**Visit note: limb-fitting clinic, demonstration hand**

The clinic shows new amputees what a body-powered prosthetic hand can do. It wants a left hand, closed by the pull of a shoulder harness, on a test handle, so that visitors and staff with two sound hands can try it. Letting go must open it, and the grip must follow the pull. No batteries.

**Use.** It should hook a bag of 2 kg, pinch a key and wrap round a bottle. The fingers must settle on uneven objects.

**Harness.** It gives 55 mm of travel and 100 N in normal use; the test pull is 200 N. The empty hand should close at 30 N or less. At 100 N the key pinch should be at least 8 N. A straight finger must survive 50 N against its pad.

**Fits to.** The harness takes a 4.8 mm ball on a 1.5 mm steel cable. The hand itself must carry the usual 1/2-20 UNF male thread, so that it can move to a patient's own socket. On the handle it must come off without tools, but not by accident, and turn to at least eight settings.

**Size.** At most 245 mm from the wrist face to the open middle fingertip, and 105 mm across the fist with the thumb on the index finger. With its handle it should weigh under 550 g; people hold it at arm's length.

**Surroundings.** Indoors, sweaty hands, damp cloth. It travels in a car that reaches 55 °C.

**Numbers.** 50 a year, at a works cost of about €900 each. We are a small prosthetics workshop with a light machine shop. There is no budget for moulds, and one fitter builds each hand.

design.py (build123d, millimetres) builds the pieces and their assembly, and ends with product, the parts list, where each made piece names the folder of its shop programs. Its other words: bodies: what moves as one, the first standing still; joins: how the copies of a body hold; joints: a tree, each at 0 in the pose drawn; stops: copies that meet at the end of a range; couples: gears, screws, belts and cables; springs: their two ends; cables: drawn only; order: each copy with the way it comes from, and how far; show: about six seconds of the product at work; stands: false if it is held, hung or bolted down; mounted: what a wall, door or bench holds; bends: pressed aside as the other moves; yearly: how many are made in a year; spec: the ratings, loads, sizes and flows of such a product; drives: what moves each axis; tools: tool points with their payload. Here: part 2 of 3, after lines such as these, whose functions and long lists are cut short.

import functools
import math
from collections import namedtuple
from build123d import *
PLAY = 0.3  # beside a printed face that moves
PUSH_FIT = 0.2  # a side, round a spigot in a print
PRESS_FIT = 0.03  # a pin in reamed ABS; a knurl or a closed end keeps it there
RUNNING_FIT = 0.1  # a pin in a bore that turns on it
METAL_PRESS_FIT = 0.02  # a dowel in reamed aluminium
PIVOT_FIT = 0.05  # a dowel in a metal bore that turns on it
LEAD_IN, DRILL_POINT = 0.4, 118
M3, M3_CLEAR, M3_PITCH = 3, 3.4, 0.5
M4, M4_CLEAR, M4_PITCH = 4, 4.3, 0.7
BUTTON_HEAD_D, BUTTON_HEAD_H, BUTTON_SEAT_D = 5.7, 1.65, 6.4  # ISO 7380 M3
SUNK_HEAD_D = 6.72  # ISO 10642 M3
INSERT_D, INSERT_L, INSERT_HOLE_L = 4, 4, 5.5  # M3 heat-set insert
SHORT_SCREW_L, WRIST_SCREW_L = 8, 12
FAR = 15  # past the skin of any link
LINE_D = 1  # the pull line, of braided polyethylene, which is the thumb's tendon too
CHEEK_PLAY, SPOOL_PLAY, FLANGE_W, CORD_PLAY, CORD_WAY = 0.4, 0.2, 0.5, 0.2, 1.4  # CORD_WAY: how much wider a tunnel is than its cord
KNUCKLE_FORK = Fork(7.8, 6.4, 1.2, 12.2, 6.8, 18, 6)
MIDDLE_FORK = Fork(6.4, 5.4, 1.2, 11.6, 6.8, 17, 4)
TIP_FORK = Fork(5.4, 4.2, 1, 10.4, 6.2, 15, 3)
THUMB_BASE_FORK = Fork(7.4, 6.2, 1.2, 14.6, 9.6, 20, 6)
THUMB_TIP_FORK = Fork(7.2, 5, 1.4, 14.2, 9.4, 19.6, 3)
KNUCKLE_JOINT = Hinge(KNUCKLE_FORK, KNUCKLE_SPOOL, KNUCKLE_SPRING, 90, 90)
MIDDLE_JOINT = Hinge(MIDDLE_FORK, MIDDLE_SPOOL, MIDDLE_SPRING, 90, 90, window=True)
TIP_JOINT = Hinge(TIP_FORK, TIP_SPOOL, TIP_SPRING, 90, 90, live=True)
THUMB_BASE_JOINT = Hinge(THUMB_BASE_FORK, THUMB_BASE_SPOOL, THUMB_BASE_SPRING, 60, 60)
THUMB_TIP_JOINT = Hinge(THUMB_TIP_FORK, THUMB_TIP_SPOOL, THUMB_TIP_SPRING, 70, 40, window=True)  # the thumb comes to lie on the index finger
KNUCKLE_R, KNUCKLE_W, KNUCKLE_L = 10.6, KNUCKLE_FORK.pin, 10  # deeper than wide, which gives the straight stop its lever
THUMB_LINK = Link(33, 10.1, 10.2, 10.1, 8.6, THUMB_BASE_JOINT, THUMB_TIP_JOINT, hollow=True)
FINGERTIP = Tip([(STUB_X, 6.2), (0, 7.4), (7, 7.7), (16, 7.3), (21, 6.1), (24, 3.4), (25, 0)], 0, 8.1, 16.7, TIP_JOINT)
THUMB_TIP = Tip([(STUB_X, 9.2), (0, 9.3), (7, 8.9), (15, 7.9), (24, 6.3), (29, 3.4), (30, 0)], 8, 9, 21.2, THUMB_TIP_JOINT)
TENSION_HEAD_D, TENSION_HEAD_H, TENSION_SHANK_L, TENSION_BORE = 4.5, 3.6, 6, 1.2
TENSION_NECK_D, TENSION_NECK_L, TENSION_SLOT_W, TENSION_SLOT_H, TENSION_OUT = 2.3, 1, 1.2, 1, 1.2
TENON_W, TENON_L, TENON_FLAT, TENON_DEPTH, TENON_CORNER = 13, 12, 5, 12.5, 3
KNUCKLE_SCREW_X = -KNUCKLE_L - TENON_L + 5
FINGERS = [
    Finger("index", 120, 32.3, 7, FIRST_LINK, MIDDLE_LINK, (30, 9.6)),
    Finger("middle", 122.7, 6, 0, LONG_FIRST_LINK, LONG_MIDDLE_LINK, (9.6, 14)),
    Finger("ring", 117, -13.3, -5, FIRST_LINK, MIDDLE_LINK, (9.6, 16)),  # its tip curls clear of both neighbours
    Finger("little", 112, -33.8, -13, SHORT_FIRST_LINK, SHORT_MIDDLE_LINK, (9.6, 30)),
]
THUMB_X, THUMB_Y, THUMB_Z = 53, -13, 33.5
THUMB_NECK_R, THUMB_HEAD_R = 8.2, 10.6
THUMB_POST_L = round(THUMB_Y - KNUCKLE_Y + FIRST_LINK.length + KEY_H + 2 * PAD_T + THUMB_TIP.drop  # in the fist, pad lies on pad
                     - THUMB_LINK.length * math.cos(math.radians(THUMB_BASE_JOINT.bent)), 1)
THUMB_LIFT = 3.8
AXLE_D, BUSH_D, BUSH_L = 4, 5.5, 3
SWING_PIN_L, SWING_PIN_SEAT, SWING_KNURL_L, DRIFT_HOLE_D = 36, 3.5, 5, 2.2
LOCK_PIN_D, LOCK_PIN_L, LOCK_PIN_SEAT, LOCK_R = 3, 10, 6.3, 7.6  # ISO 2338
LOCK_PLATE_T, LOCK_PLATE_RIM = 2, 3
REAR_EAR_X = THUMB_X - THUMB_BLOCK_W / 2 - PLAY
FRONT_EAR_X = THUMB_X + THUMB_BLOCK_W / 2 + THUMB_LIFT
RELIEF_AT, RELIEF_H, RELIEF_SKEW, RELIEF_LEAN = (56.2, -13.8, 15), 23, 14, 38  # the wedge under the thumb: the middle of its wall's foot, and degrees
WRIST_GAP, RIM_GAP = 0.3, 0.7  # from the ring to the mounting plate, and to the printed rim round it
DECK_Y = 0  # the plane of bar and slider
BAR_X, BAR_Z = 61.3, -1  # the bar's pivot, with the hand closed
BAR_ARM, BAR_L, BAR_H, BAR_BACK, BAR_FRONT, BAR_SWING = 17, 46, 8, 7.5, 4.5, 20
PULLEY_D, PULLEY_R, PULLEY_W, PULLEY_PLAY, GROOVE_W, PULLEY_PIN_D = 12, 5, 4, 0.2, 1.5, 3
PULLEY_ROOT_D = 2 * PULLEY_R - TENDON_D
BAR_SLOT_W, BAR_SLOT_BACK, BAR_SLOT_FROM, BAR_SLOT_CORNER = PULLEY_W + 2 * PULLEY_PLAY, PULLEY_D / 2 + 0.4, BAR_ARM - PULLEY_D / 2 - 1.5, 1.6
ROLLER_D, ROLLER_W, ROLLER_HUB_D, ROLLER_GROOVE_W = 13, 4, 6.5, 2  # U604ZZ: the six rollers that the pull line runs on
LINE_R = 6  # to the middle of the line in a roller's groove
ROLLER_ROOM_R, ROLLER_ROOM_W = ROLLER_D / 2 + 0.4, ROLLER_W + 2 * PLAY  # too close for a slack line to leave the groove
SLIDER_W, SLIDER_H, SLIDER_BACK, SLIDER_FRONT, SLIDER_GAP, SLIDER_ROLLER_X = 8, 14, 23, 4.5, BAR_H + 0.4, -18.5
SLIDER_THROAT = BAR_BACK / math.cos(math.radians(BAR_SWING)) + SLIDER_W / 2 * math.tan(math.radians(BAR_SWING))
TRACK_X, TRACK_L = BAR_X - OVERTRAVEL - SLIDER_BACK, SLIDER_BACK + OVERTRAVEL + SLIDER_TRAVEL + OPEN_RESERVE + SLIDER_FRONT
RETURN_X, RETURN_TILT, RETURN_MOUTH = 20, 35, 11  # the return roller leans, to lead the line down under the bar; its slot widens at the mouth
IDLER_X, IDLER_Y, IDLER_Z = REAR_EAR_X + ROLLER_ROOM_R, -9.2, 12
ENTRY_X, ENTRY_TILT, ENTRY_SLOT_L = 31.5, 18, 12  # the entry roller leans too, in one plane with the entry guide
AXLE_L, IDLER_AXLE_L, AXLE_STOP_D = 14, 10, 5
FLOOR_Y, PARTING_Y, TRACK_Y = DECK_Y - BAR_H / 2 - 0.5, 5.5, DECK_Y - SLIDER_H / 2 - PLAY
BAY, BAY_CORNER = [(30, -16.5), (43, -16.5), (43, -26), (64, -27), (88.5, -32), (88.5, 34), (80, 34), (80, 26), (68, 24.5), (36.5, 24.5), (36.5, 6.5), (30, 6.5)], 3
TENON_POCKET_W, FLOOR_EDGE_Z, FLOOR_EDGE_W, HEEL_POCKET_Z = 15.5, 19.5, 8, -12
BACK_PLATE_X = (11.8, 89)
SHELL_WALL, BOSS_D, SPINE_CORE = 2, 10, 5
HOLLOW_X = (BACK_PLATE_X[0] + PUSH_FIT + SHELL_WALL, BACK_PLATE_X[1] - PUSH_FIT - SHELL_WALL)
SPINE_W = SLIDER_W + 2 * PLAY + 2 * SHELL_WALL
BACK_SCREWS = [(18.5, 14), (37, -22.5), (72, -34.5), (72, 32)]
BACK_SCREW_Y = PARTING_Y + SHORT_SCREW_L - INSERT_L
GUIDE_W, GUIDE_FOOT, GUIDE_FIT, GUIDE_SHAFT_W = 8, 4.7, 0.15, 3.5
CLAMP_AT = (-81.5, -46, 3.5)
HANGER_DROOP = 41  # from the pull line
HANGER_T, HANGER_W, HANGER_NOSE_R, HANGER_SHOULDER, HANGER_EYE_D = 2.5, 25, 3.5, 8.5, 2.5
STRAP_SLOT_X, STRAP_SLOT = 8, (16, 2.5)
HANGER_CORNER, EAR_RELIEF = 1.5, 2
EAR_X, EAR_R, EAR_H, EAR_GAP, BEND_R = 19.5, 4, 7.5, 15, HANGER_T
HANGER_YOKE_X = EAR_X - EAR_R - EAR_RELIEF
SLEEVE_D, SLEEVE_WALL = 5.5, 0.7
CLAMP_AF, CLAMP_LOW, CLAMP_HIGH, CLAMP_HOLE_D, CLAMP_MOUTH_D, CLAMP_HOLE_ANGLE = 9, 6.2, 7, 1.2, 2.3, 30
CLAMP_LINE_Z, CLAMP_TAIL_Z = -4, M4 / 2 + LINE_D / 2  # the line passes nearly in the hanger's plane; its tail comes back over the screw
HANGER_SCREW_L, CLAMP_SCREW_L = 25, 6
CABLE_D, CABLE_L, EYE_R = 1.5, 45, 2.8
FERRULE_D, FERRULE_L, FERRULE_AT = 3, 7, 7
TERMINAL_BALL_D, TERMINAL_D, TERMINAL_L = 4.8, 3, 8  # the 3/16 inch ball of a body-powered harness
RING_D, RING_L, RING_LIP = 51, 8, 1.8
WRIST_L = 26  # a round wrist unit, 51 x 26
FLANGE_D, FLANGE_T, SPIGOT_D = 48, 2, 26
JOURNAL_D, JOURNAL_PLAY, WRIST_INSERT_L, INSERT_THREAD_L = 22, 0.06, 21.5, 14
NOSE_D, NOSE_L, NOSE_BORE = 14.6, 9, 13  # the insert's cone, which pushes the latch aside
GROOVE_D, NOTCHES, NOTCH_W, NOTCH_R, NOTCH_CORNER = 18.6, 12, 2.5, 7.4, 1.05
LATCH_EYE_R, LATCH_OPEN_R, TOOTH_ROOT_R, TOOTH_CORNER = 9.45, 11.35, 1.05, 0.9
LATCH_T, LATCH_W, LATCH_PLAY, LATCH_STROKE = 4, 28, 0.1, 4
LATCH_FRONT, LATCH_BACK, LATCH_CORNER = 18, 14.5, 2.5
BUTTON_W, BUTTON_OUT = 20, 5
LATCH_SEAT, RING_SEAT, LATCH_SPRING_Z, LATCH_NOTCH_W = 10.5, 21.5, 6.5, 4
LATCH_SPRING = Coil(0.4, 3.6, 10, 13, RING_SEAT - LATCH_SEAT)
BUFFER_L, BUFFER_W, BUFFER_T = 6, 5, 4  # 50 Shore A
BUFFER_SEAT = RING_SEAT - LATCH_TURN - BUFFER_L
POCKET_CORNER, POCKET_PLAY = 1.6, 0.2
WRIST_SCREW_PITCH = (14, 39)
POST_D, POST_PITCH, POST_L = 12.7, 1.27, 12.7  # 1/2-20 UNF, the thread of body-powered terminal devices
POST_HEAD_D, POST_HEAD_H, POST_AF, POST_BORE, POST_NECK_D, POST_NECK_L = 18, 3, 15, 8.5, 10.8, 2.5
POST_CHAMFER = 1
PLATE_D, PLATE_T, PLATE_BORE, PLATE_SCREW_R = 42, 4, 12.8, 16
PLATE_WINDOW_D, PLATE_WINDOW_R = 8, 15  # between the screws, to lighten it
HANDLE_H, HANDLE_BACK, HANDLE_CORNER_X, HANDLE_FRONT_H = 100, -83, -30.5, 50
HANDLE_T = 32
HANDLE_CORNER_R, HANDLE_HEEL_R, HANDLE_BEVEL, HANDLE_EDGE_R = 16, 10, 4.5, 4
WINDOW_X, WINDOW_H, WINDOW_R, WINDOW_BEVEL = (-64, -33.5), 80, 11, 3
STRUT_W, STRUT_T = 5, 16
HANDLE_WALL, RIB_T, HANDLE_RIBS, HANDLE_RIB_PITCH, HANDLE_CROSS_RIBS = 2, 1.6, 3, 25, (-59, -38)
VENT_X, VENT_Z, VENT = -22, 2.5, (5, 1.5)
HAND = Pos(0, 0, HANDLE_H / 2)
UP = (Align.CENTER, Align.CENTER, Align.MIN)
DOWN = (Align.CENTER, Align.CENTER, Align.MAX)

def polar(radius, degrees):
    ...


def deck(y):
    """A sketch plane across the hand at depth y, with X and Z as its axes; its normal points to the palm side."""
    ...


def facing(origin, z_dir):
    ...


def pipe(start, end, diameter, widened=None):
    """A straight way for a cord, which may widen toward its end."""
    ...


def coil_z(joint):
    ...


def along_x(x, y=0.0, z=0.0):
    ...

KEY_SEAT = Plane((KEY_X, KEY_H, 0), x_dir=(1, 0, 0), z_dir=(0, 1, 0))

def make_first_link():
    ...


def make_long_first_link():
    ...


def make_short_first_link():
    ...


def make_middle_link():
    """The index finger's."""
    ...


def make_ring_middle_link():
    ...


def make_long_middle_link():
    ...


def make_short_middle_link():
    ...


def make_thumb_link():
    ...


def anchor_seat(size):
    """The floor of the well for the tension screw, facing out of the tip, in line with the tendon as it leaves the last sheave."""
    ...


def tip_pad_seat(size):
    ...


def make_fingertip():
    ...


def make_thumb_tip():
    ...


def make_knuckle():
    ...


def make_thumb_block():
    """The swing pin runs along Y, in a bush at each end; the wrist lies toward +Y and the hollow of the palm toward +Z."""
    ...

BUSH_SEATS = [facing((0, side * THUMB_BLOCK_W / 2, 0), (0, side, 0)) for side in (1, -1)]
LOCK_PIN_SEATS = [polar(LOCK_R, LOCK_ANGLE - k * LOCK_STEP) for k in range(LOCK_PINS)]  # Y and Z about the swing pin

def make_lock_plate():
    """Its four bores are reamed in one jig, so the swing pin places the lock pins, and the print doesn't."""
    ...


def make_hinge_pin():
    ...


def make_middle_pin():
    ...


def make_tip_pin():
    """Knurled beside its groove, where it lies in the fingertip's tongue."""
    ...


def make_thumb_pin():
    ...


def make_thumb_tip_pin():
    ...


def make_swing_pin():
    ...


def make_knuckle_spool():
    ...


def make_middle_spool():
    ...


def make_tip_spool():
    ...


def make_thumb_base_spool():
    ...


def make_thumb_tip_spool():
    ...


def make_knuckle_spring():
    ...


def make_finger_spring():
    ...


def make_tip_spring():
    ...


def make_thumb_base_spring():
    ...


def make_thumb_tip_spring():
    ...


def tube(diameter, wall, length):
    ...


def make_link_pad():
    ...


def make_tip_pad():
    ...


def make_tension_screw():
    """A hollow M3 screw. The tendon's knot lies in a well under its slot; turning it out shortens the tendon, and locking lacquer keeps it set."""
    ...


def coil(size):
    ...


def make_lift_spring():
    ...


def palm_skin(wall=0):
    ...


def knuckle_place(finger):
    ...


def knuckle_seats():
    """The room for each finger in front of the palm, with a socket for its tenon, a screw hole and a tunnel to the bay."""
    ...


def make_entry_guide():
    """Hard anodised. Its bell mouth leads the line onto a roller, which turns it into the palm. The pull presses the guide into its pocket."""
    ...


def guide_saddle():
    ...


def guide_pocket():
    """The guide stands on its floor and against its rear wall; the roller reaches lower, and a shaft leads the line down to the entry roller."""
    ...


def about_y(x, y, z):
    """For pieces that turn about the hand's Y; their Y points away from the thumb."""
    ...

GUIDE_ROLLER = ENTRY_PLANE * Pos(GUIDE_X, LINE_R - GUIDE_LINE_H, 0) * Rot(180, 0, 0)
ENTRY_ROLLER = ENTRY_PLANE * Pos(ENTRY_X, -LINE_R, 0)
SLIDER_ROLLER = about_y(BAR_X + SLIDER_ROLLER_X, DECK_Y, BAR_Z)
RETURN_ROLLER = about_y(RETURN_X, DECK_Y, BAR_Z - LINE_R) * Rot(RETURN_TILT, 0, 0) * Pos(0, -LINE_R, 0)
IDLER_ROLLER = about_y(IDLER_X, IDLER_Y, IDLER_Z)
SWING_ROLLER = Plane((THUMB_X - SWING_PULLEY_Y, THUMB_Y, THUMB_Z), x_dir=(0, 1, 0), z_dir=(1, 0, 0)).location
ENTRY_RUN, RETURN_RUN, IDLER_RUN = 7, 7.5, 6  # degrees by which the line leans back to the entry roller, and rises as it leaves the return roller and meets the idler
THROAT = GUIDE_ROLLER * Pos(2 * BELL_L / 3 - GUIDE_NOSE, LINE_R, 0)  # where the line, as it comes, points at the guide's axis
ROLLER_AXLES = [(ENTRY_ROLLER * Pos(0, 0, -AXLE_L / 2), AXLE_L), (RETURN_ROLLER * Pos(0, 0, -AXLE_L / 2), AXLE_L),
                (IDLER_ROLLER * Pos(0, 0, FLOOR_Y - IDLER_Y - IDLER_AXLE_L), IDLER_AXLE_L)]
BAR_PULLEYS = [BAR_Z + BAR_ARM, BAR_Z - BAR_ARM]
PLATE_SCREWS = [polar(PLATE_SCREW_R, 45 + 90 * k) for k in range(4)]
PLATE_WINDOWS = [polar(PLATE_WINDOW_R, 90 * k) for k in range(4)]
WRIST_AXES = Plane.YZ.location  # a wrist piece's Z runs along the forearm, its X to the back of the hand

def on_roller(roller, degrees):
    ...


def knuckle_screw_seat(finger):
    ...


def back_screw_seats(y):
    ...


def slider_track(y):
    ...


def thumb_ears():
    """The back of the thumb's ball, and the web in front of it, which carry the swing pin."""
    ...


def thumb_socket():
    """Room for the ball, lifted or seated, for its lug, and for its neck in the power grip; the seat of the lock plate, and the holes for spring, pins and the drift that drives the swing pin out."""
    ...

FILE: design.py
def roller_slot(heading, length):
    """A roller slides in along it, and its inner ring rests on a pad; heading: degrees about the roller's axis."""
    with BuildPart() as slot:
        with BuildSketch():
            SlotCenterPoint(polar(length / 2, heading), (0, 0), 2 * ROLLER_ROOM_R)
        extrude(amount=ROLLER_ROOM_W / 2, both=True)
        with Locations((0, 0, -ROLLER_W / 2)):
            Cylinder(ROLLER_HUB_D / 2, PLAY, align=DOWN, mode=Mode.SUBTRACT)
    return slot.part


def palm_bay():
    """All that is open under the back plate: the bar's bay, the slider's track, the rollers' slots and the line's ways between them."""
    top = PARTING_Y + 1
    with BuildPart() as bay:
        extrude(deck(top) * bay_plan(), top - FLOOR_Y)
        extrude(slider_track(top), top - TRACK_Y)
        with Locations((FRONT_EAR_X, FLOOR_Y, FLOOR_EDGE_Z)):  # the floor ends square at the thumb's socket
            Box(FRONT_EAR_X - REAR_EAR_X, FLOOR_Y - IDLER_Y, FLOOR_EDGE_W, align=(Align.MAX, Align.MAX, Align.MIN))
        add([GUIDE_ROLLER * guide_pocket(), ENTRY_ROLLER * roller_slot(0, ENTRY_SLOT_L), RETURN_ROLLER * roller_slot(90, 2 * FAR),
             IDLER_ROLLER * roller_slot(-90, THUMB_Z - IDLER_Z - THUMB_NECK_R)])
        with Locations(RETURN_ROLLER * Pos(0, RETURN_MOUTH, 0)):
            Box(2 * ROLLER_ROOM_R, FAR, ROLLER_ROOM_W, align=(Align.CENTER, Align.MIN, Align.MIN))
        for start, end in [(on_roller(RETURN_ROLLER, 90), on_roller(SLIDER_ROLLER, 90)),
                           (on_roller(RETURN_ROLLER, -90 - RETURN_RUN), on_roller(IDLER_ROLLER, 90 - IDLER_RUN)),
                           (on_roller(IDLER_ROLLER, 0), on_roller(SWING_ROLLER, 0) + Vector(THUMB_LIFT, 0, 0))]:
            add(pipe(start, end, LINE_D + CORD_WAY))
        with Locations((BACK_PLATE_X[0], PARTING_Y, 0)):
            Box(BACK_PLATE_X[1] - BACK_PLATE_X[0], 2 * FAR, 8 * FAR, align=(Align.MIN, Align.MIN, Align.CENTER))
        with Locations(*back_screw_seats(PARTING_Y)):
            Cylinder(INSERT_D / 2, INSERT_HOLE_L, align=DOWN)
        with Locations(*[foot for foot, _ in ROLLER_AXLES]):
            Cylinder((AXLE_D - PRESS_FIT) / 2, 2 * FAR, align=UP)
    return bay.part


def bay_plan():
    with BuildSketch() as plan:
        Polygon(*BAY, align=None)
        fillet(plan.vertices(), BAY_CORNER)
    return plan.sketch


def screw_bosses(buttress=False):
    """Round each screw of the back plate, and out to the nearest wall. In the palm a buttress at 45 degrees carries each as it is printed."""
    with BuildSketch() as bosses:
        for x, z in BACK_SCREWS:
            with Locations((x, z)):
                Circle(BOSS_D / 2)
                for lean in (0, 45) if buttress else (0,):
                    Rectangle(2 * FAR, BOSS_D, rotation=math.copysign(90 + lean, z), align=(Align.MIN, Align.CENTER))
    return bosses.sketch


def palm_hollow():
    """Beside the slider's track the bay runs out to the skin of the heel, and in front up to the fingers' tenons."""
    (start, _), end = min(BAY), max(BAY)[0]
    tenon_ends = [(knuckle_place(finger) * Pos(-KNUCKLE_L - TENON_L, 0, side * TENON_POCKET_W / 2)).position for finger in FINGERS for side in (1, -1)]
    with BuildPart() as hollow:
        with BuildSketch(deck(PARTING_Y + 1)):
            with Locations((start, BAR_Z - SPINE_W / 2)):
                RectangleRounded(end - start, 4 * FAR, BAY_CORNER, align=(Align.MIN, Align.MAX))
            with Locations((HOLLOW_X[0], HEEL_POCKET_Z)):
                RectangleRounded(2 * FAR, 4 * FAR, BAY_CORNER, align=(Align.MIN, Align.MAX))
            add(screw_bosses(buttress=True), mode=Mode.SUBTRACT)
        extrude(amount=2 * FAR)
        with BuildSketch(deck(FLOOR_Y)):
            Polygon((end - 2 * BAY_CORNER, tenon_ends[-1].Z), *[(p.X, p.Z) for p in reversed(tenon_ends)], (end - 2 * BAY_CORNER, tenon_ends[0].Z), align=None)
        extrude(amount=-2 * FAR)
        add(palm_skin(SHELL_WALL), mode=Mode.INTERSECT)
    return hollow.part


def plate_hollow():
    """Leaves the back plate its end walls, the screws' bosses, a cored spine over the slider, and a peg that shuts in the entry roller's axle."""
    start, end = HOLLOW_X
    with BuildPart() as hollow:
        with BuildSketch(deck(2 * FAR)):
            with Locations((start, 0)):
                Rectangle(end - start, 8 * FAR, align=(Align.MIN, Align.CENTER))
            with Locations((TRACK_X - 2 * SHELL_WALL, BAR_Z)):
                Rectangle(8 * FAR, SPINE_W, align=(Align.MIN, Align.CENTER), mode=Mode.SUBTRACT)
            with Locations((TRACK_X + SHELL_WALL, BAR_Z)):
                Rectangle(TRACK_L - 2 * SHELL_WALL, SPINE_CORE, align=(Align.MIN, Align.CENTER))
            with Locations((ENTRY_X, (ENTRY_ROLLER * Pos(0, 0, AXLE_L / 2)).position.Z)):
                Circle(AXLE_STOP_D / 2, mode=Mode.SUBTRACT)
            add(screw_bosses(), mode=Mode.SUBTRACT)
        extrude(amount=2 * FAR)
        add(palm_skin(SHELL_WALL), mode=Mode.INTERSECT)
    return hollow.part


def mount_recess():
    """For the mounting plate, the flats of the post's head, and four inserts."""
    with BuildPart() as recess:
        Cylinder(PLATE_D / 2 + PUSH_FIT, PLATE_T + 1, align=DOWN)
        with BuildSketch():
            Circle(POST_HEAD_D / 2 + PUSH_FIT)
            Rectangle(2 * POST_HEAD_D, POST_AF + 2 * PUSH_FIT, mode=Mode.INTERSECT)
        extrude(amount=POST_HEAD_H + PLAY)
        with Locations(*PLATE_SCREWS):
            Cylinder(INSERT_D / 2, INSERT_HOLE_L, align=UP)
    return recess.part


def make_palm():
    ball = Pos(THUMB_X, THUMB_Y, THUMB_Z)
    lean = FAR * math.tan(math.radians(RELIEF_LEAN))
    with BuildPart() as palm:
        add([palm_skin(), ball * thumb_ears(), GUIDE_ROLLER * guide_saddle()])
        add(ball * thumb_socket(), mode=Mode.SUBTRACT)

        # the relief that the thumb swings into
        with BuildSketch(Pos(RELIEF_AT) * Rot(0, RELIEF_SKEW, 0)):
            Polygon((0, 0), (-lean, -FAR), (2 * FAR, -FAR), (2 * FAR, 0), align=None)
        extrude(amount=RELIEF_H / 2, both=True, mode=Mode.SUBTRACT)

        add(knuckle_seats(), mode=Mode.SUBTRACT)
        add([palm_bay(), WRIST_AXES * Pos(0, 0, WRIST_GAP + PLATE_T) * mount_recess()], mode=Mode.SUBTRACT)
        add(palm_hollow(), mode=Mode.SUBTRACT)
    return palm.part


def make_back_plate():
    """The back of the hand: a shell whose spine guides the slider."""
    with BuildPart() as plate:
        add(palm_skin())
        with Locations((BACK_PLATE_X[0] + PUSH_FIT, PARTING_Y, 0)):
            Box(BACK_PLATE_X[1] - BACK_PLATE_X[0] - 2 * PUSH_FIT, 2 * FAR, 8 * FAR, align=(Align.MIN, Align.MIN, Align.CENTER), mode=Mode.INTERSECT)
        add(plate_hollow(), mode=Mode.SUBTRACT)
        extrude(slider_track(2 * DECK_Y - TRACK_Y), FAR, mode=Mode.SUBTRACT)
        with Locations(*back_screw_seats(BACK_SCREW_Y)):
            Cylinder(BUTTON_SEAT_D / 2, FAR, align=UP, mode=Mode.SUBTRACT)
            Cylinder(M3_CLEAR / 2, FAR, align=DOWN, mode=Mode.SUBTRACT)
    return plate.part


# ================================================================ differential
def make_slider():
    """A clevis at each end: in front round the balance bar, whose swing its throat stops, and behind round a roller."""
    with BuildPart() as slider:
        with Locations((-SLIDER_BACK, 0, 0)):
            Box(SLIDER_BACK + SLIDER_FRONT, SLIDER_W, SLIDER_H, align=(Align.MIN, Align.CENTER, Align.CENTER))
        with Locations((-SLIDER_THROAT, 0, 0)):
            Box(2 * FAR, FAR, SLIDER_GAP, align=(Align.MIN, Align.CENTER, Align.CENTER), mode=Mode.SUBTRACT)
        with Locations((SLIDER_ROLLER_X + ROLLER_ROOM_R, 0, 0)):
            Box(2 * FAR, FAR, ROLLER_ROOM_W, align=(Align.MAX, Align.CENTER, Align.CENTER), mode=Mode.SUBTRACT)
        with Locations((0, 0, 0), (SLIDER_ROLLER_X, 0, 0)):
            Cylinder((AXLE_D - METAL_PRESS_FIT) / 2, 2 * FAR, mode=Mode.SUBTRACT)
    return slider.part


def make_balance_bar():
    """A slot at each end takes a pulley; its floor keeps a slack tendon in the groove."""
    with BuildPart() as bar:
        with Locations((-BAR_BACK, 0, 0)):
            Box(BAR_BACK + BAR_FRONT, BAR_L, BAR_H, align=(Align.MIN, Align.CENTER, Align.CENTER))
        with BuildSketch(Plane.YZ.offset(-BAR_SLOT_BACK)):
            with GridLocations(2 * BAR_SLOT_FROM + 2 * FAR, 0, 2, 1):
                RectangleRounded(2 * FAR, BAR_SLOT_W, BAR_SLOT_CORNER)
        extrude(amount=FAR, mode=Mode.SUBTRACT)
        Cylinder((AXLE_D + PIVOT_FIT) / 2, FAR, mode=Mode.SUBTRACT)
        with GridLocations(0, 2 * BAR_ARM, 1, 2):
            Cylinder((PULLEY_PIN_D - METAL_PRESS_FIT) / 2, FAR, mode=Mode.SUBTRACT)
    return bar.part


def make_pulley():
    with BuildPart() as pulley:
        with BuildSketch(Plane.XZ):
            with Locations(((PULLEY_PIN_D + RUNNING_FIT) / 2, 0)):
                Rectangle((PULLEY_D - PULLEY_PIN_D - RUNNING_FIT) / 2, PULLEY_W, align=(Align.MIN, Align.CENTER))
            with Locations((PULLEY_ROOT_D / 2, 0)):
                SlotOverall(FAR, GROOVE_W, align=(Align.MIN, Align.CENTER), mode=Mode.SUBTRACT)
        revolve(axis=Axis.Z)
    return pulley.part


# ================================================================ wrist; Z = 0 on the ring's face
LATCH_ROOM = LATCH_T + 2 * LATCH_PLAY
FLANGE_FACE = FLANGE_T - RING_L
NOSE_END = WRIST_GAP - WRIST_INSERT_L


def wrist_screws():
    return GridLocations(*WRIST_SCREW_PITCH, 2, 2)


def latch_pocket():
    """The latch stops against its near shoulders, and against the far ones when pressed."""
    side, near, far = LATCH_W / 2 + POCKET_PLAY, -LATCH_FRONT, LATCH_BACK + LATCH_STROKE
    button, springs = BUTTON_W / 2 + POCKET_PLAY, LATCH_SPRING_Z + LATCH_NOTCH_W / 2 + POCKET_CORNER
    half = [(-RING_D / 2 - 5, button), (near, button), (near, side), (far, side), (far, springs), (RING_SEAT, springs)]
    with BuildSketch() as pocket:
        Polygon(*[(x, -y) for x, y in half], *reversed(half), align=None)
        fillet(pocket.vertices().filter_by(lambda v: abs(abs(v.Y) - side) < 0.01 or abs(v.X - RING_SEAT) < 0.01), POCKET_CORNER)
    return pocket.sketch


def make_wrist_ring():
    with BuildPart() as ring:
        Cylinder(RING_D / 2, RING_L, align=DOWN)
        chamfer(ring.edges().filter_by(GeomType.CIRCLE), LEAD_IN)
        with Locations((0, 0, FLANGE_FACE)):
            Cylinder(FLANGE_D / 2, FAR, align=DOWN, mode=Mode.SUBTRACT)
        Cylinder(JOURNAL_D / 2, 2 * FAR, mode=Mode.SUBTRACT)
        chamfer(ring.faces().sort_by(Axis.Z)[-1].inner_wires()[0].edges(), LEAD_IN)
        extrude(Pos(0, 0, -RING_LIP) * latch_pocket(), -FAR, mode=Mode.SUBTRACT)
        with wrist_screws():
            CounterSinkHole(M3_CLEAR / 2, SUNK_HEAD_D / 2, RING_L, 90)
    return ring.part


def make_wrist_body():
    with BuildPart() as body:
        with Locations((0, 0, -RING_L)):
            Cylinder(SPIGOT_D / 2, WRIST_L - RING_L, align=DOWN)
            chamfer(body.edges().sort_by(Axis.Z)[0], LEAD_IN)
            Cylinder((FLANGE_D - JOURNAL_PLAY) / 2, FLANGE_T, align=UP)
        Cylinder(JOURNAL_D / 2, WRIST_L, align=DOWN, mode=Mode.SUBTRACT)
        chamfer(body.faces().sort_by(Axis.Z)[-1].inner_wires()[0].edges(), LEAD_IN)
        with wrist_screws():
            Hole(M3_CLEAR / 2, RING_L)
    return body.part


def latch_outline():
    with BuildSketch() as outline:
        with Locations(((LATCH_BACK - LATCH_FRONT) / 2, 0)):
            RectangleRounded(LATCH_BACK + LATCH_FRONT, LATCH_W, POCKET_CORNER + 0.2)
        with BuildSketch(mode=Mode.ADD):
            with Locations((-BUTTON_OUT, 0)):
                Circle(RING_D / 2)
            Rectangle(RING_D, BUTTON_W, align=(Align.MAX, Align.CENTER), mode=Mode.INTERSECT)
        fillet(outline.vertices().filter_by(lambda v: v.X < -LATCH_FRONT - 1 and abs(v.Y) > 1), LATCH_CORNER)
        with Locations((LATCH_SEAT, LATCH_SPRING_Z), (LATCH_SEAT, -LATCH_SPRING_Z)):
            Rectangle(FAR, LATCH_NOTCH_W, align=(Align.MIN, Align.CENTER), mode=Mode.SUBTRACT)
        with Locations((BUFFER_SEAT, 0)):
            Rectangle(FAR, BUFFER_W + LATCH_PLAY, align=(Align.MIN, Align.CENTER), mode=Mode.SUBTRACT)
    return outline.sketch


def latch_window():
    """A keyhole: the wide end lets the insert out; the narrow end lies in its groove, with a tooth in a notch.
    A relief on each side keeps the tooth's flanks straight to the top of the notch, so that torque can't ramp it out."""
    tooth = NOTCH_W - 2 * LATCH_PLAY
    with BuildSketch() as window:
        Circle(LATCH_EYE_R)
        with Locations((-LATCH_STROKE, 0)):
            Circle(LATCH_OPEN_R)
        with Locations((LATCH_EYE_R + TOOTH_ROOT_R, 0)), GridLocations(0, tooth + 2 * TOOTH_ROOT_R, 1, 2):
            SlotOverall(FAR, 2 * TOOTH_ROOT_R, align=(Align.MAX, Align.CENTER))
        with Locations((NOTCH_R + POCKET_PLAY, 0)):
            RectangleRounded(FAR, tooth, TOOTH_CORNER, align=(Align.MIN, Align.CENTER), mode=Mode.SUBTRACT)
    return window.sketch


def make_wrist_latch():
    with BuildPart() as latch:
        extrude(latch_outline(), LATCH_T)
        extrude(latch_window(), LATCH_T, mode=Mode.SUBTRACT)
    return latch.part


def make_latch_spring():
    return coil(LATCH_SPRING)


def buffer_outline():
    with BuildSketch() as outline:
        Rectangle(BUFFER_L, BUFFER_W, align=(Align.MIN, Align.CENTER))
    return outline.sketch


def make_latch_buffer():
    """The step that the thumb feels between turning the hand and letting it go."""
    with BuildPart() as buffer:
        extrude(buffer_outline(), BUFFER_T)
    return buffer.part


def make_wrist_insert():
    """Its cone pushes the latch aside, so the hand clicks in. It is screwed on the post up to the mounting plate with threadlocker, because the wrist's torque acts both ways."""
    with BuildPart() as insert:
        with Locations((0, 0, NOSE_END + NOSE_L)):
            Cylinder((JOURNAL_D - JOURNAL_PLAY) / 2, WRIST_INSERT_L - NOSE_L, align=UP)
            Cone(NOSE_D / 2, (JOURNAL_D - JOURNAL_PLAY) / 2, NOSE_L, align=DOWN)
        with Locations((0, 0, WRIST_GAP - INSERT_THREAD_L)):
            Cylinder(NOSE_BORE / 2, FAR, align=DOWN, mode=Mode.SUBTRACT)
        with Locations((0, 0, -RING_LIP)):
            Cylinder(JOURNAL_D, LATCH_ROOM, align=DOWN, mode=Mode.SUBTRACT)
            Cylinder(GROOVE_D / 2, LATCH_ROOM, align=DOWN)
        Cylinder(POST_D / 2, 4 * FAR, mode=Mode.SUBTRACT)
        with BuildSketch(Plane.XY.offset(-RING_LIP - LATCH_ROOM)):
            with PolarLocations(NOTCH_R, NOTCHES):
                RectangleRounded(FAR, NOTCH_W, NOTCH_CORNER, align=(Align.MIN, Align.CENTER))
        extrude(amount=FAR, mode=Mode.SUBTRACT)
    return insert.part


def make_mounting_plate():
    """Z = 0 on the face toward the palm; the screws' heads lie on the other."""
    with BuildPart() as plate:
        Cylinder(PLATE_D / 2, PLATE_T, align=DOWN)
        chamfer(plate.edges().filter_by(GeomType.CIRCLE).sort_by(Axis.Z)[-1], LEAD_IN)
        Hole(PLATE_BORE / 2)
        with Locations(*PLATE_WINDOWS):
            Hole(PLATE_WINDOW_D / 2)
        with Locations(*[facing((x, y, -PLATE_T), (0, 0, -1)) for x, y in PLATE_SCREWS]):
            CounterSinkHole(M3_CLEAR / 2, SUNK_HEAD_D / 2, PLATE_T, 90)
    return plate.part


def make_post():
    """Z = 0 under the head, whose flats lie in the palm."""
    with BuildPart() as post:
        with Locations((0, 0, -POST_NECK_L)):
            Cylinder(POST_D / 2, POST_L + PLATE_T - POST_NECK_L, align=DOWN)
        chamfer(post.edges().sort_by(Axis.Z)[0], POST_CHAMFER)
        Cylinder(POST_NECK_D / 2, POST_NECK_L, align=DOWN)
        with BuildSketch():
            Circle(POST_HEAD_D / 2)
            Rectangle(2 * POST_HEAD_D, POST_AF, mode=Mode.INTERSECT)
        extrude(amount=POST_HEAD_H)
        Hole(POST_BORE / 2)
    return post.part


# ================================================================ handle and hanger
def handle_loop(inset=0.0):
    """The bevelled D, or the same shape so far inside its skin."""
    front, top, less = -RING_L, HANDLE_H / 2, inset * (2 - math.sqrt(2))
    with BuildPart() as loop:
        with BuildSketch(Plane.XZ) as outline:
            Polygon((front, HANDLE_FRONT_H / 2), (HANDLE_CORNER_X, top), (HANDLE_BACK, top),
                    (HANDLE_BACK, -top), (HANDLE_CORNER_X, -top), (front, -HANDLE_FRONT_H / 2), align=None)
            fillet(outline.vertices().group_by(Axis.X)[1], HANDLE_CORNER_R)
            fillet(outline.vertices().group_by(Axis.X)[0], HANDLE_HEEL_R)
            if inset:
                offset(amount=-inset)
            with Locations((sum(WINDOW_X) / 2, 0)):
                RectangleRounded(WINDOW_X[1] - WINDOW_X[0] + 2 * inset, WINDOW_H + 2 * inset, WINDOW_R + inset, mode=Mode.SUBTRACT)
        extrude(amount=HANDLE_T / 2 - inset, both=True)
        rims = [e for side in loop.faces().filter_by(Plane.XZ) for e in side.outer_wire().edges()]
        chamfer([e for e in rims if e.center().X < front - inset - 1], HANDLE_BEVEL - less)
        chamfer([e for side in loop.faces().filter_by(Plane.XZ) for e in side.inner_wires()[0].edges()], WINDOW_BEVEL - less)
    return loop.part


def handle_cells():
    """The hollow inside the loop, between ribs that carry its roof and the block that holds the wrist."""
    with BuildPart() as cells:
        add(handle_loop(HANDLE_WALL))
        with BuildSketch(Plane.XZ):
            with Locations((-WRIST_L - HANDLE_WALL, 0)):
                Rectangle(WRIST_L, SPIGOT_D + 2 * HANDLE_WALL, align=(Align.MIN, Align.CENTER))
            with Locations((-RING_L - INSERT_HOLE_L - HANDLE_WALL, 0)):
                Rectangle(WRIST_L, HANDLE_H, align=(Align.MIN, Align.CENTER))
            with Locations((HANDLE_BACK / 2, 0)):
                with GridLocations(0, HANDLE_RIB_PITCH, 1, HANDLE_RIBS):
                    Rectangle(-HANDLE_BACK, RIB_T)
            with Locations(*[(x, 0) for x in HANDLE_CROSS_RIBS]):
                Rectangle(RIB_T, HANDLE_H)
        extrude(amount=HANDLE_T, both=True, mode=Mode.SUBTRACT)
    return cells.part


def make_handle():
    front = -RING_L
    with BuildPart() as handle:
        add(handle_loop())
        for bevel in (HANDLE_BEVEL, WINDOW_BEVEL):
            creases = handle.edges().filter_by(lambda e: all(abs(abs(v.Y) + bevel - HANDLE_T / 2) < 0.01 for v in e.vertices()))
            fillet(creases.filter_by(Plane.XZ), HANDLE_EDGE_R)
        add(handle_cells(), mode=Mode.SUBTRACT)

        # the strut between the wearer's middle and ring fingers
        with BuildSketch(Plane.YZ.offset(WINDOW_X[0])):
            SlotOverall(STRUT_T, STRUT_W)
        extrude(amount=WINDOW_X[1] - WINDOW_X[0])

        # the seat of the wrist unit, and its sight slot
        with Locations(Plane.YZ.offset(front)):
            Hole(SPIGOT_D / 2 + PUSH_FIT, WRIST_L - RING_L + 0.5)
            with wrist_screws():
                Hole(INSERT_D / 2, INSERT_HOLE_L)
        with BuildSketch(Plane.XZ):
            with Locations((VENT_X, VENT_Z)):
                SlotOverall(*VENT)
        extrude(amount=HANDLE_T, mode=Mode.SUBTRACT)
    return handle.part


EAR_FOOT = EAR_GAP / 2 - BEND_R  # where the bend of an ear begins


def hanger_plate():
    """The flat part of the hanger, about the eye for the harness cable."""
    shoulder = Vector(HANGER_SHOULDER, HANGER_W / 2)
    tangent = math.degrees(math.atan2(shoulder.Y, shoulder.X) + math.acos(HANGER_NOSE_R / shoulder.length))
    half = [polar(HANGER_NOSE_R, tangent), (shoulder.X, shoulder.Y), (HANGER_YOKE_X, HANGER_W / 2), (HANGER_YOKE_X, EAR_FOOT), (EAR_X + EAR_R, EAR_FOOT)]
    with BuildSketch() as plate:
        Polygon(*[(x, -y) for x, y in half], *reversed(half), align=None)
        Circle(HANGER_NOSE_R)
        fillet(plate.vertices().filter_by(lambda v: abs(abs(v.Y) - HANGER_W / 2) < 0.01), HANGER_CORNER)
        fillet(plate.vertices().filter_by(lambda v: abs(abs(v.Y) - EAR_FOOT) < 0.01 and v.X < EAR_X), EAR_RELIEF)
        Circle(HANGER_EYE_D / 2, mode=Mode.SUBTRACT)
        with Locations((STRAP_SLOT_X, 0)):
            SlotOverall(*STRAP_SLOT, rotation=90, mode=Mode.SUBTRACT)
    return plate.sketch


def make_hanger():
    with BuildPart() as hanger:
        extrude(hanger_plate(), HANGER_T)
        with BuildSketch(Plane.YZ.offset(EAR_X)):
            with Locations((EAR_FOOT, HANGER_T + BEND_R)):
                Circle(BEND_R + HANGER_T)
                Circle(BEND_R, mode=Mode.SUBTRACT)
                Rectangle(FAR, FAR, align=(Align.MIN, Align.MAX), mode=Mode.INTERSECT)
        extrude(amount=EAR_R, both=True)
        with BuildSketch(Plane.XZ.offset(-EAR_GAP / 2)):
            with Locations((EAR_X, EAR_H)):
                Rectangle(2 * EAR_R, EAR_H - HANGER_T - BEND_R, align=(Align.CENTER, Align.MAX))
                Circle(EAR_R)
                Circle(M4_CLEAR / 2, mode=Mode.SUBTRACT)
        extrude(amount=-HANGER_T)
        mirror(about=Plane.XZ)
    return hanger.part


def make_hanger_sleeve():
    return tube(SLEEVE_D, SLEEVE_WALL, EAR_GAP)


CLAMP_MOUTHS = [facing((*polar(side * CLAMP_AF / 2, CLAMP_HOLE_ANGLE), z), polar(side, CLAMP_HOLE_ANGLE)) for z in (CLAMP_LINE_Z, CLAMP_TAIL_Z) for side in (-1, 1)]


def make_line_clamp():
    """The nut of the hanger's screw, which runs along Y. The pull line passes freely through the lower hole, and a knot behind it takes the pull.
    A second screw pinches only the knot's tail, in the upper hole, so that it can't slip."""
    with BuildPart() as clamp:
        with BuildSketch(Plane.XY.offset(-CLAMP_LOW)):
            RegularPolygon(CLAMP_AF / 2, 6, major_radius=False)
        extrude(amount=CLAMP_LOW + CLAMP_HIGH)
        Cylinder(M4 / 2, FAR, rotation=(90, 0, 0), mode=Mode.SUBTRACT)
        Cylinder(M3 / 2, FAR, align=UP, mode=Mode.SUBTRACT)
        with Locations(*CLAMP_MOUTHS):
            CounterSinkHole(CLAMP_HOLE_D / 2, CLAMP_MOUTH_D / 2, CLAMP_AF / 2, 90)
    return clamp.part


# ================================================================ bought pieces
def dowel(diameter, length):
    with BuildPart() as pin:
        Cylinder(diameter / 2, length, align=UP)
        chamfer(pin.edges().filter_by(GeomType.CIRCLE), diameter / 10)
    return pin.part


def screw(diameter, length, head, key=0.0):
    """head: (radius, height) points from the shank outward and up; key: across the flats of its socket."""
    tip_chamfer, top = 0.12 * diameter, head[-1][1]
    with BuildPart() as part:
        with BuildSketch(Plane.XZ):
            Polygon((0, -length), (diameter / 2 - tip_chamfer, -length), (diameter / 2, tip_chamfer - length), *head, (0, top), align=None)
        revolve(axis=Axis.Z)
        with BuildSketch(Plane.XY.offset(top)):
            if key:
                RegularPolygon(key / 2, 6, major_radius=False)
            else:
                Rectangle(diameter, diameter / 4)
                Rectangle(diameter / 4, diameter)
        extrude(amount=-0.4 * diameter, mode=Mode.SUBTRACT)
    return part.part


def make_button_screw():
    return screw(M3, SHORT_SCREW_L, [(M3 / 2, 0), (BUTTON_HEAD_D / 2, 0), (BUTTON_HEAD_D / 2, 0.3), (2.3, 1.05), (1.3, BUTTON_HEAD_H)], 2)


def sunk_screw(length):
    return screw(M3, length, [(M3 / 2, (M3 - SUNK_HEAD_D) / 2), (SUNK_HEAD_D / 2, 0)], 2)


def make_plate_screw():
    return sunk_screw(SHORT_SCREW_L)


def make_wrist_screw():
    return sunk_screw(WRIST_SCREW_L)


def make_hanger_screw():
    return screw(M4, HANGER_SCREW_L, [(M4 / 2, 0), (4, 0), (4, 1.4), (3.5, 2.4), (2.45, 3.1)])


def make_clamp_screw():
    return screw(M3, CLAMP_SCREW_L, [(M3 / 2, 0), (2.75, 0), (2.75, 2.7), (2.5, 3)], 2.5)


def make_insert():
    with BuildPart() as insert:
        Cylinder(INSERT_D / 2, INSERT_L, align=DOWN)
        Hole(M3 / 2)
    return insert.part


def make_swing_bush():
    with BuildPart() as bush:
        Cylinder(BUSH_D / 2, BUSH_L, align=DOWN)
        chamfer(bush.edges().filter_by(GeomType.CIRCLE), 0.2)
        Hole(AXLE_D / 2)
    return bush.part


def make_roller_hub():
    """The inner ring of a grooved ball bearing."""
    with BuildPart() as hub:
        Cylinder(ROLLER_HUB_D / 2, ROLLER_W)
        Hole(AXLE_D / 2)
    return hub.part


def make_roller():
    """Its outer ring; balls and shields are left out."""
    with BuildPart() as roller:
        Cylinder(ROLLER_D / 2, ROLLER_W)
        Hole((ROLLER_HUB_D + RUNNING_FIT) / 2)
        with BuildSketch(Plane.XZ):
            with Locations((LINE_R - LINE_D / 2, 0)):
                SlotOverall(FAR, ROLLER_GROOVE_W, align=(Align.MIN, Align.CENTER))
        revolve(axis=Axis.Z, mode=Mode.SUBTRACT)
    return roller.part

def make_ferrule():
    """An oval sleeve round both legs of the cable's eye."""
    with BuildPart() as ferrule:
        with BuildSketch():
            SlotOverall(FERRULE_D + CABLE_D, FERRULE_D)
            SlotOverall(2 * CABLE_D, CABLE_D, mode=Mode.SUBTRACT)
        extrude(amount=FERRULE_L)
        chamfer([e for end in ferrule.faces().filter_by(Plane.XY) for e in end.outer_wire().edges()], LEAD_IN)
    return ferrule.part


def make_ball_terminal():
    with BuildPart() as terminal:
        Sphere(TERMINAL_BALL_D / 2)
        Cylinder(TERMINAL_D / 2, TERMINAL_L, align=DOWN)
        Cylinder(CABLE_D / 2, TERMINAL_L, align=DOWN, mode=Mode.SUBTRACT)
    return terminal.part


# ================================================================ places, with the hand closed
def next_link(place, length, bent):
    return place * Pos(length, 0, 0) * Rot(0, 0, -bent)


FLIP = Rot(180, 0, 0)
KNUCKLES = [HAND * knuckle_place(finger) for finger in FINGERS]
FIRSTS = [next_link(place, 0, KNUCKLE_JOINT.bent) for place in KNUCKLES]
MIDDLES = [next_link(place, finger.first.length, MIDDLE_JOINT.bent) for place, finger in zip(FIRSTS, FINGERS)]
TIPS = [next_link(place, finger.middle.length, TIP_JOINT.bent) for place, finger in zip(MIDDLES, FINGERS)]
THUMB_BLOCK_AT = HAND * Plane((THUMB_X, THUMB_Y, THUMB_Z), x_dir=(0, -1, 0), z_dir=(0, 0, -1)).location
THUMB_LINK_AT = next_link(THUMB_BLOCK_AT, THUMB_POST_L, THUMB_BASE_JOINT.bent)
THUMB_TIP_AT = next_link(THUMB_LINK_AT, THUMB_LINK.length, THUMB_TIP_JOINT.bent)
THUMB_PINS = [THUMB_BLOCK_AT * Pos(THUMB_POST_L, 0, 0), THUMB_LINK_AT * Pos(THUMB_LINK.length, 0, 0)]
MIDDLE_PINS = [place * Pos(finger.first.length, 0, 0) for place, finger in zip(FIRSTS, FINGERS)]
TIP_PINS = [place * Pos(finger.middle.length, 0, 0) for place, finger in zip(MIDDLES, FINGERS)]
ANCHORS = [place * anchor_seat(FINGERTIP) for place in TIPS] + [THUMB_TIP_AT * anchor_seat(THUMB_TIP)]
LINK_PADS = [place * Plane.XZ.offset(size.flat).location * Pos(size.length / 2, 0, 0)
             for place, size in zip([*FIRSTS, THUMB_LINK_AT], [*(finger.first for finger in FINGERS), THUMB_LINK])]
TIP_PADS = [place * tip_pad_seat(FINGERTIP) for place in TIPS] + [THUMB_TIP_AT * tip_pad_seat(THUMB_TIP), MIDDLES[0] * KEY_SEAT.location]

WRIST = HAND * WRIST_AXES
PLATE_AT = WRIST * Pos(0, 0, WRIST_GAP + PLATE_T)
LATCH_Z = -RING_LIP - LATCH_ROOM / 2
LATCH_SPRINGS = [WRIST * facing((LATCH_SEAT, side * LATCH_SPRING_Z, LATCH_Z), (1, 0, 0)) for side in (1, -1)]
BAR_AT = HAND * about_y(BAR_X, DECK_Y, BAR_Z)
PULLEYS = [HAND * about_y(BAR_X, DECK_Y, z) for z in BAR_PULLEYS]
ROLLERS = [HAND * place for place in (ENTRY_ROLLER, SLIDER_ROLLER, RETURN_ROLLER, IDLER_ROLLER, SWING_ROLLER, GUIDE_ROLLER)]
AXLES = [HAND * foot for foot, _ in ROLLER_AXLES]
SWING_AT = HAND * facing((0, THUMB_Y, THUMB_Z), (1, 0, 0))
LOCK_PINS_AT = [HAND * along_x(REAR_EAR_X - LOCK_PIN_SEAT, THUMB_Y + y, THUMB_Z + z) for y, z in LOCK_PIN_SEATS]
LOCK_PLATE_AT = HAND * Pos(REAR_EAR_X - LOCK_PLATE_T, THUMB_Y, THUMB_Z) * Plane.YZ.location
LIFT_SPRING_AT = SWING_AT * Pos(0, 0, FRONT_EAR_X - THUMB_LIFT)
INSERTS = [
    *[place * facing((KNUCKLE_SCREW_X, TENON_FLAT, 0), (0, 1, 0)) for place in KNUCKLES],
    *ANCHORS,
    *[HAND * seat for seat in back_screw_seats(PARTING_Y)],
    *[PLATE_AT * Pos(x, y, 0) * FLIP for x, y in PLATE_SCREWS],
    *[WRIST * Pos(0, 0, -RING_L) * hole for hole in wrist_screws().local_locations],
]

PULL = (Vector(CLAMP_AT) - THROAT.position).normalized()
CLAMP_PLACE = HAND * Plane(CLAMP_AT, x_dir=-PULL, z_dir=Vector(0, 0, 1).cross(PULL)).location * Rot(0, 0, -HANGER_DROOP) * Pos(0, 0, -CLAMP_LINE_Z)
HANGER_AT = CLAMP_PLACE * Pos(-EAR_X, -EAR_GAP / 2 - HANGER_T - CLAMP_AF / 2, -EAR_H)
CABLE_AT = HANGER_AT * Plane((0, 0, HANGER_T / 2), x_dir=(0, 0, 1), z_dir=polar(-1, HANGER_DROOP)).location

if __name__ == "__main__":
    knuckle, first_link, fingertip = make_knuckle(), make_first_link(), make_fingertip()
    knuckle_spool, middle_spool, tip_spool = make_knuckle_spool(), make_middle_spool(), make_tip_spool()
    knuckle_spring, finger_spring, tip_spring, tension_screw = make_knuckle_spring(), make_finger_spring(), make_tip_spring(), make_tension_screw()
    link_pad, tip_pad, pulley, bush, latch_spring = make_link_pad(), make_tip_pad(), make_pulley(), make_swing_bush(), make_latch_spring()
    hinge_pin, middle_pin, tip_pin, roller, roller_hub = make_hinge_pin(), make_middle_pin(), make_tip_pin(), make_roller(), make_roller_hub()
    pulley_pin, slider_pin, lock_pin = dowel(PULLEY_PIN_D, BAR_H), dowel(AXLE_D, SLIDER_H), dowel(LOCK_PIN_D, LOCK_PIN_L)
    insert, button_screw, plate_screw, wrist_screw = make_insert(), make_button_screw(), make_plate_screw(), make_wrist_screw()
    assembly = Compound(children=[
        HAND * make_handle(),  # Handle-1
        WRIST * make_wrist_body(),  # Wrist body-1
        WRIST * make_wrist_ring(),  # Wrist ring-1
        WRIST * Pos(0, 0, LATCH_Z - LATCH_T / 2) * make_wrist_latch(),  # Wrist latch-1
        WRIST * Pos(BUFFER_SEAT, 0, LATCH_Z - BUFFER_T / 2) * make_latch_buffer(),  # Latch buffer-1
        *[place * latch_spring for place in LATCH_SPRINGS],  # Latch spring
        *[WRIST * hole * wrist_screw for hole in wrist_screws().local_locations],  # Wrist screw
        WRIST * make_wrist_insert(),  # Wrist insert-1
        PLATE_AT * make_post(),  # Post-1
        PLATE_AT * make_mounting_plate(),  # Mounting plate-1
        *[PLATE_AT * Pos(x, y, -PLATE_T) * FLIP * plate_screw for x, y in PLATE_SCREWS],  # Plate screw
        HAND * make_palm(),  # Palm-1
        HAND * make_back_plate(),  # Back plate-1
        *[place * insert for place in INSERTS],  # Insert
        *[HAND * knuckle_screw_seat(finger) * button_screw for finger in FINGERS],  # Button screw
        *[HAND * seat * button_screw for seat in back_screw_seats(BACK_SCREW_Y)],  # Button screw
        *[place * knuckle for place in KNUCKLES],  # Knuckle
        *[place * first_link for place in FIRSTS[::2]],  # First link
        FIRSTS[1] * make_long_first_link(),  # Long first link-1
        FIRSTS[3] * make_short_first_link(),  # Short first link-1
        MIDDLES[0] * make_middle_link(),  # Middle link-1
        MIDDLES[1] * make_long_middle_link(),  # Long middle link-1
        MIDDLES[2] * make_ring_middle_link(),  # Ring middle link-1
        MIDDLES[3] * make_short_middle_link(),  # Short middle link-1
        *[place * fingertip for place in TIPS],  # Fingertip
        THUMB_BLOCK_AT * make_thumb_block(),  # Thumb block-1
        THUMB_LINK_AT * make_thumb_link(),  # Thumb link-1
        THUMB_TIP_AT * make_thumb_tip(),  # Thumb tip-1
        *[place * Pos(0, 0, -KNUCKLE_FORK.pin / 2) * hinge_pin for place in KNUCKLES],  # Hinge pin
        *[place * Pos(0, 0, -MIDDLE_FORK.pin / 2) * middle_pin for place in MIDDLE_PINS],  # Middle pin
        *[place * Pos(0, 0, -TIP_FORK.pin / 2) * tip_pin for place in TIP_PINS],  # Tip pin
        THUMB_PINS[0] * Pos(0, 0, -THUMB_BASE_FORK.pin / 2) * make_thumb_pin(),  # Thumb pin-1
        THUMB_PINS[1] * Pos(0, 0, -THUMB_TIP_FORK.pin / 2) * make_thumb_tip_pin(),  # Thumb tip pin-1
        *[place * knuckle_spool for place in KNUCKLES],  # Knuckle spool
        *[place * middle_spool for place in MIDDLE_PINS],  # Middle spool
        *[place * tip_spool for place in TIP_PINS],  # Tip spool
        THUMB_PINS[0] * FLIP * make_thumb_base_spool(),  # Thumb base spool-1
        THUMB_PINS[1] * FLIP * make_thumb_tip_spool(),  # Thumb tip spool-1
        *[place * Pos(0, 0, coil_z(KNUCKLE_JOINT)) * knuckle_spring for place in KNUCKLES],  # Knuckle spring
        *[place * Pos(0, 0, coil_z(MIDDLE_JOINT)) * finger_spring for place in MIDDLE_PINS],  # Finger spring
        *[place * Pos(0, 0, coil_z(TIP_JOINT)) * tip_spring for place in TIP_PINS],  # Tip spring
        THUMB_PINS[0] * Pos(0, 0, coil_z(THUMB_BASE_JOINT)) * make_thumb_base_spring(),  # Thumb base spring-1
        THUMB_PINS[1] * Pos(0, 0, coil_z(THUMB_TIP_JOINT)) * make_thumb_tip_spring(),  # Thumb tip spring-1
        *[place * link_pad for place in LINK_PADS],  # Link pad
        *[place * tip_pad for place in TIP_PADS],  # Tip pad
        *[place * Pos(0, 0, TENSION_OUT) * tension_screw for place in ANCHORS],  # Tension screw
        SWING_AT * Pos(0, 0, REAR_EAR_X - SWING_PIN_SEAT) * make_swing_pin(),  # Swing pin-1
        *[THUMB_BLOCK_AT * seat * bush for seat in BUSH_SEATS],  # Swing bush
        LOCK_PLATE_AT * make_lock_plate(),  # Lock plate-1
        *[place * lock_pin for place in LOCK_PINS_AT],  # Lock pin
        LIFT_SPRING_AT * make_lift_spring(),  # Lift spring-1
        BAR_AT * make_slider(),  # Slider-1
        BAR_AT * make_balance_bar(),  # Balance bar-1
        *[BAR_AT * Pos(x, 0, -SLIDER_H / 2) * slider_pin for x in (0, SLIDER_ROLLER_X)],  # Slider pin
        *[place * pulley for place in PULLEYS],  # Pulley
        *[place * Pos(0, 0, -BAR_H / 2) * pulley_pin for place in PULLEYS],  # Pulley pin
        *[place * roller for place in ROLLERS],  # Roller
        *[place * roller_hub for place in ROLLERS],  # Roller hub
        AXLES[0] * dowel(AXLE_D, AXLE_L),  # Entry axle-1
        AXLES[1] * dowel(AXLE_D, AXLE_L),  # Return axle-1
        AXLES[2] * dowel(AXLE_D, IDLER_AXLE_L),  # Idler axle-1
        ROLLERS[5] * make_entry_guide(),  # Entry guide-1
        ROLLERS[5] * Pos(0, 0, -GUIDE_W / 2) * dowel(AXLE_D, GUIDE_W),  # Guide axle-1
        HANGER_AT * make_hanger(),  # Hanger-1
        HANGER_AT * facing((EAR_X, -EAR_GAP / 2, EAR_H), (0, 1, 0)) * make_hanger_sleeve(),  # Hanger sleeve-1
        HANGER_AT * facing((EAR_X, -EAR_GAP / 2 - HANGER_T, EAR_H), (0, -1, 0)) * make_hanger_screw(),  # Hanger screw-1
        CLAMP_PLACE * make_line_clamp(),  # Line clamp-1
        CLAMP_PLACE * Pos(0, 0, CLAMP_TAIL_Z + LINE_D / 2 + CLAMP_SCREW_L) * make_clamp_screw(),  # Clamp screw-1
        CABLE_AT * Pos(0, 0, FERRULE_AT) * make_ferrule(),  # Ferrule-1
        CABLE_AT * Pos(CABLE_D / 2, 0, CABLE_L) * make_ball_terminal(),  # Ball terminal-1
    ])


# ================================================================ the product
def at(place, x=0.0, y=0.0, z=0.0):
    return [round(v, 3) for v in (place * Pos(x, y, z)).position]


def way(place, x=0.0, y=0.0, z=0.0):
    return [round(v, 5) for v in ((place * Pos(x, y, z)).position - place.position).normalized()]


def copies(piece, first, last):
    return [f"{piece}-{n}" for n in range(first, last + 1)]


def made(folder, material, finish, **more):
    return {"folder": folder, "material": material, "finish": finish, **more}


def thread(male, d, pitch, start, end):
    return {"male": male, "d": d, "pitch": pitch, "from": list(start), "to": list(end)}


def folder_of(name):
    return name.lower().replace(" ", "_")


PRINTED = ["Handle", "Palm", "Back plate", "Knuckle", "First link", "Long first link", "Short first link", "Middle link",
           "Long middle link", "Ring middle link", "Short middle link", "Fingertip", "Thumb block", "Thumb link", "Thumb tip"]
SPOOLS = ["Knuckle spool", "Middle spool", "Tip spool", "Thumb base spool", "Thumb tip spool"]
TORSION_SPRINGS = ["Knuckle spring", "Finger spring", "Tip spring", "Thumb tip spring"]
ALUMINIUM = ["Wrist body", "Wrist ring", "Mounting plate", "Slider", "Balance bar", "Entry guide"]
STAINLESS = ["Wrist latch", "Hanger", "Hanger sleeve", "Lift spring", "Latch spring", "Lock plate", "Hinge pin", "Middle pin", "Thumb pin"]
ROLLER_UNIT = {"bought": "U-groove ball bearing U604ZZ 4 x 13 x 4", "material": "bearing steel 100Cr6", "finish": "steel"}

pieces = {
    **{name: made(folder_of(name), "ABS", "#1c1c1c plastic") for name in PRINTED},
    **{name: made(folder_of(name), "stainless steel 304", "stainless steel") for name in STAINLESS},
    **{name: made(folder_of(name), "stainless spring steel 301", "stainless steel", flexible=True) for name in TORSION_SPRINGS},
    "Thumb base spring": made("thumb_base_spring", "stainless spring steel 301", "blackened steel"),
    **{name: made(folder_of(name), "acetal (POM)", "#1c1c1c plastic") for name in SPOOLS},
    **{name: made(folder_of(name), "aluminium 6061-T6", "aluminium") for name in ALUMINIUM},
    **{name: made(folder_of(name), "rubber EPDM", "black rubber") for name in ("Link pad", "Tip pad", "Latch buffer")},
    "Pulley": made("pulley", "acetal (POM)", "white plastic"),
    **{name: made(folder_of(name), "stainless steel 303", "stainless steel") for name in ("Tip pin", "Thumb tip pin")},
    "Swing pin": made("swing_pin", "stainless steel 420", "stainless steel"),
    "Tension screw": made("tension_screw", "brass C360", "brass", threads=[thread(True, M3, M3_PITCH, (0, 0, -TENSION_NECK_L), (0, 0, -TENSION_SHANK_L))]),
    "Post": made("post", "stainless steel 303", "stainless steel", threads=[thread(True, POST_D, POST_PITCH, (0, 0, -POST_NECK_L), (0, 0, -POST_L - PLATE_T))]),
    "Wrist insert": made("wrist_insert", "stainless steel 303", "stainless steel", threads=[thread(False, POST_D, POST_PITCH, (0, 0, WRIST_GAP), (0, 0, WRIST_GAP - INSERT_THREAD_L))]),
    "Line clamp": made("line_clamp", "stainless steel 303", "stainless steel"),
    "Insert": {"bought": f"INSERT M3x{INSERT_L}"},
    "Button screw": {"bought": f"ISO7380 M3x{SHORT_SCREW_L}", "finish": "blackened steel"},
    "Plate screw": {"bought": f"ISO10642 M3x{SHORT_SCREW_L}", "finish": "stainless steel"},
    "Wrist screw": {"bought": f"ISO10642 M3x{WRIST_SCREW_L}", "finish": "stainless steel"},
    "Hanger screw": {"bought": f"ISO7045 M4x{HANGER_SCREW_L}", "finish": "stainless steel"},
    "Clamp screw": {"bought": f"ISO4762 M3x{CLAMP_SCREW_L}", "finish": "stainless steel"},
    **{name: {"bought": f"ISO2338 {d}x{length}", "finish": "stainless steel"} for name, d, length in [
        ("Pulley pin", PULLEY_PIN_D, BAR_H), ("Slider pin", AXLE_D, SLIDER_H), ("Lock pin", LOCK_PIN_D, LOCK_PIN_L),  # all m6
        ("Guide axle", AXLE_D, GUIDE_W), ("Entry axle", AXLE_D, AXLE_L), ("Return axle", AXLE_D, AXLE_L), ("Idler axle", AXLE_D, IDLER_AXLE_L)]},
    "Roller": {**ROLLER_UNIT, "grams": 2},
    "Roller hub": {**ROLLER_UNIT, "grams": 0.6},
    "Swing bush": {"bought": "wrapped composite bush 4 x 5.5 x 3", "material": "mild steel strip with sintered bronze and PTFE lining", "finish": "tin-plated steel", "grams": 0.25},
    "Ferrule": {"bought": "oval crimp sleeve for 1.5 mm wire rope", "material": "aluminium", "finish": "aluminium", "grams": 0.15},
    "Ball terminal": {"bought": "swaged ball terminal 4.8 mm for 1.5 mm wire rope", "material": "stainless steel", "finish": "stainless steel", "grams": 0.7},
}

# Each roller's name, the body that carries it, and its axle.
ROLLER_SEATS = [("entry roller", "palm", "Entry axle-1"), ("slider roller", "slider", "Slider pin-2"), ("return roller", "palm", "Return axle-1"),
                ("idler", "palm", "Idler axle-1"), ("swing roller", "thumb block", "Swing pin-1"), ("guide roller", "palm", "Guide axle-1")]
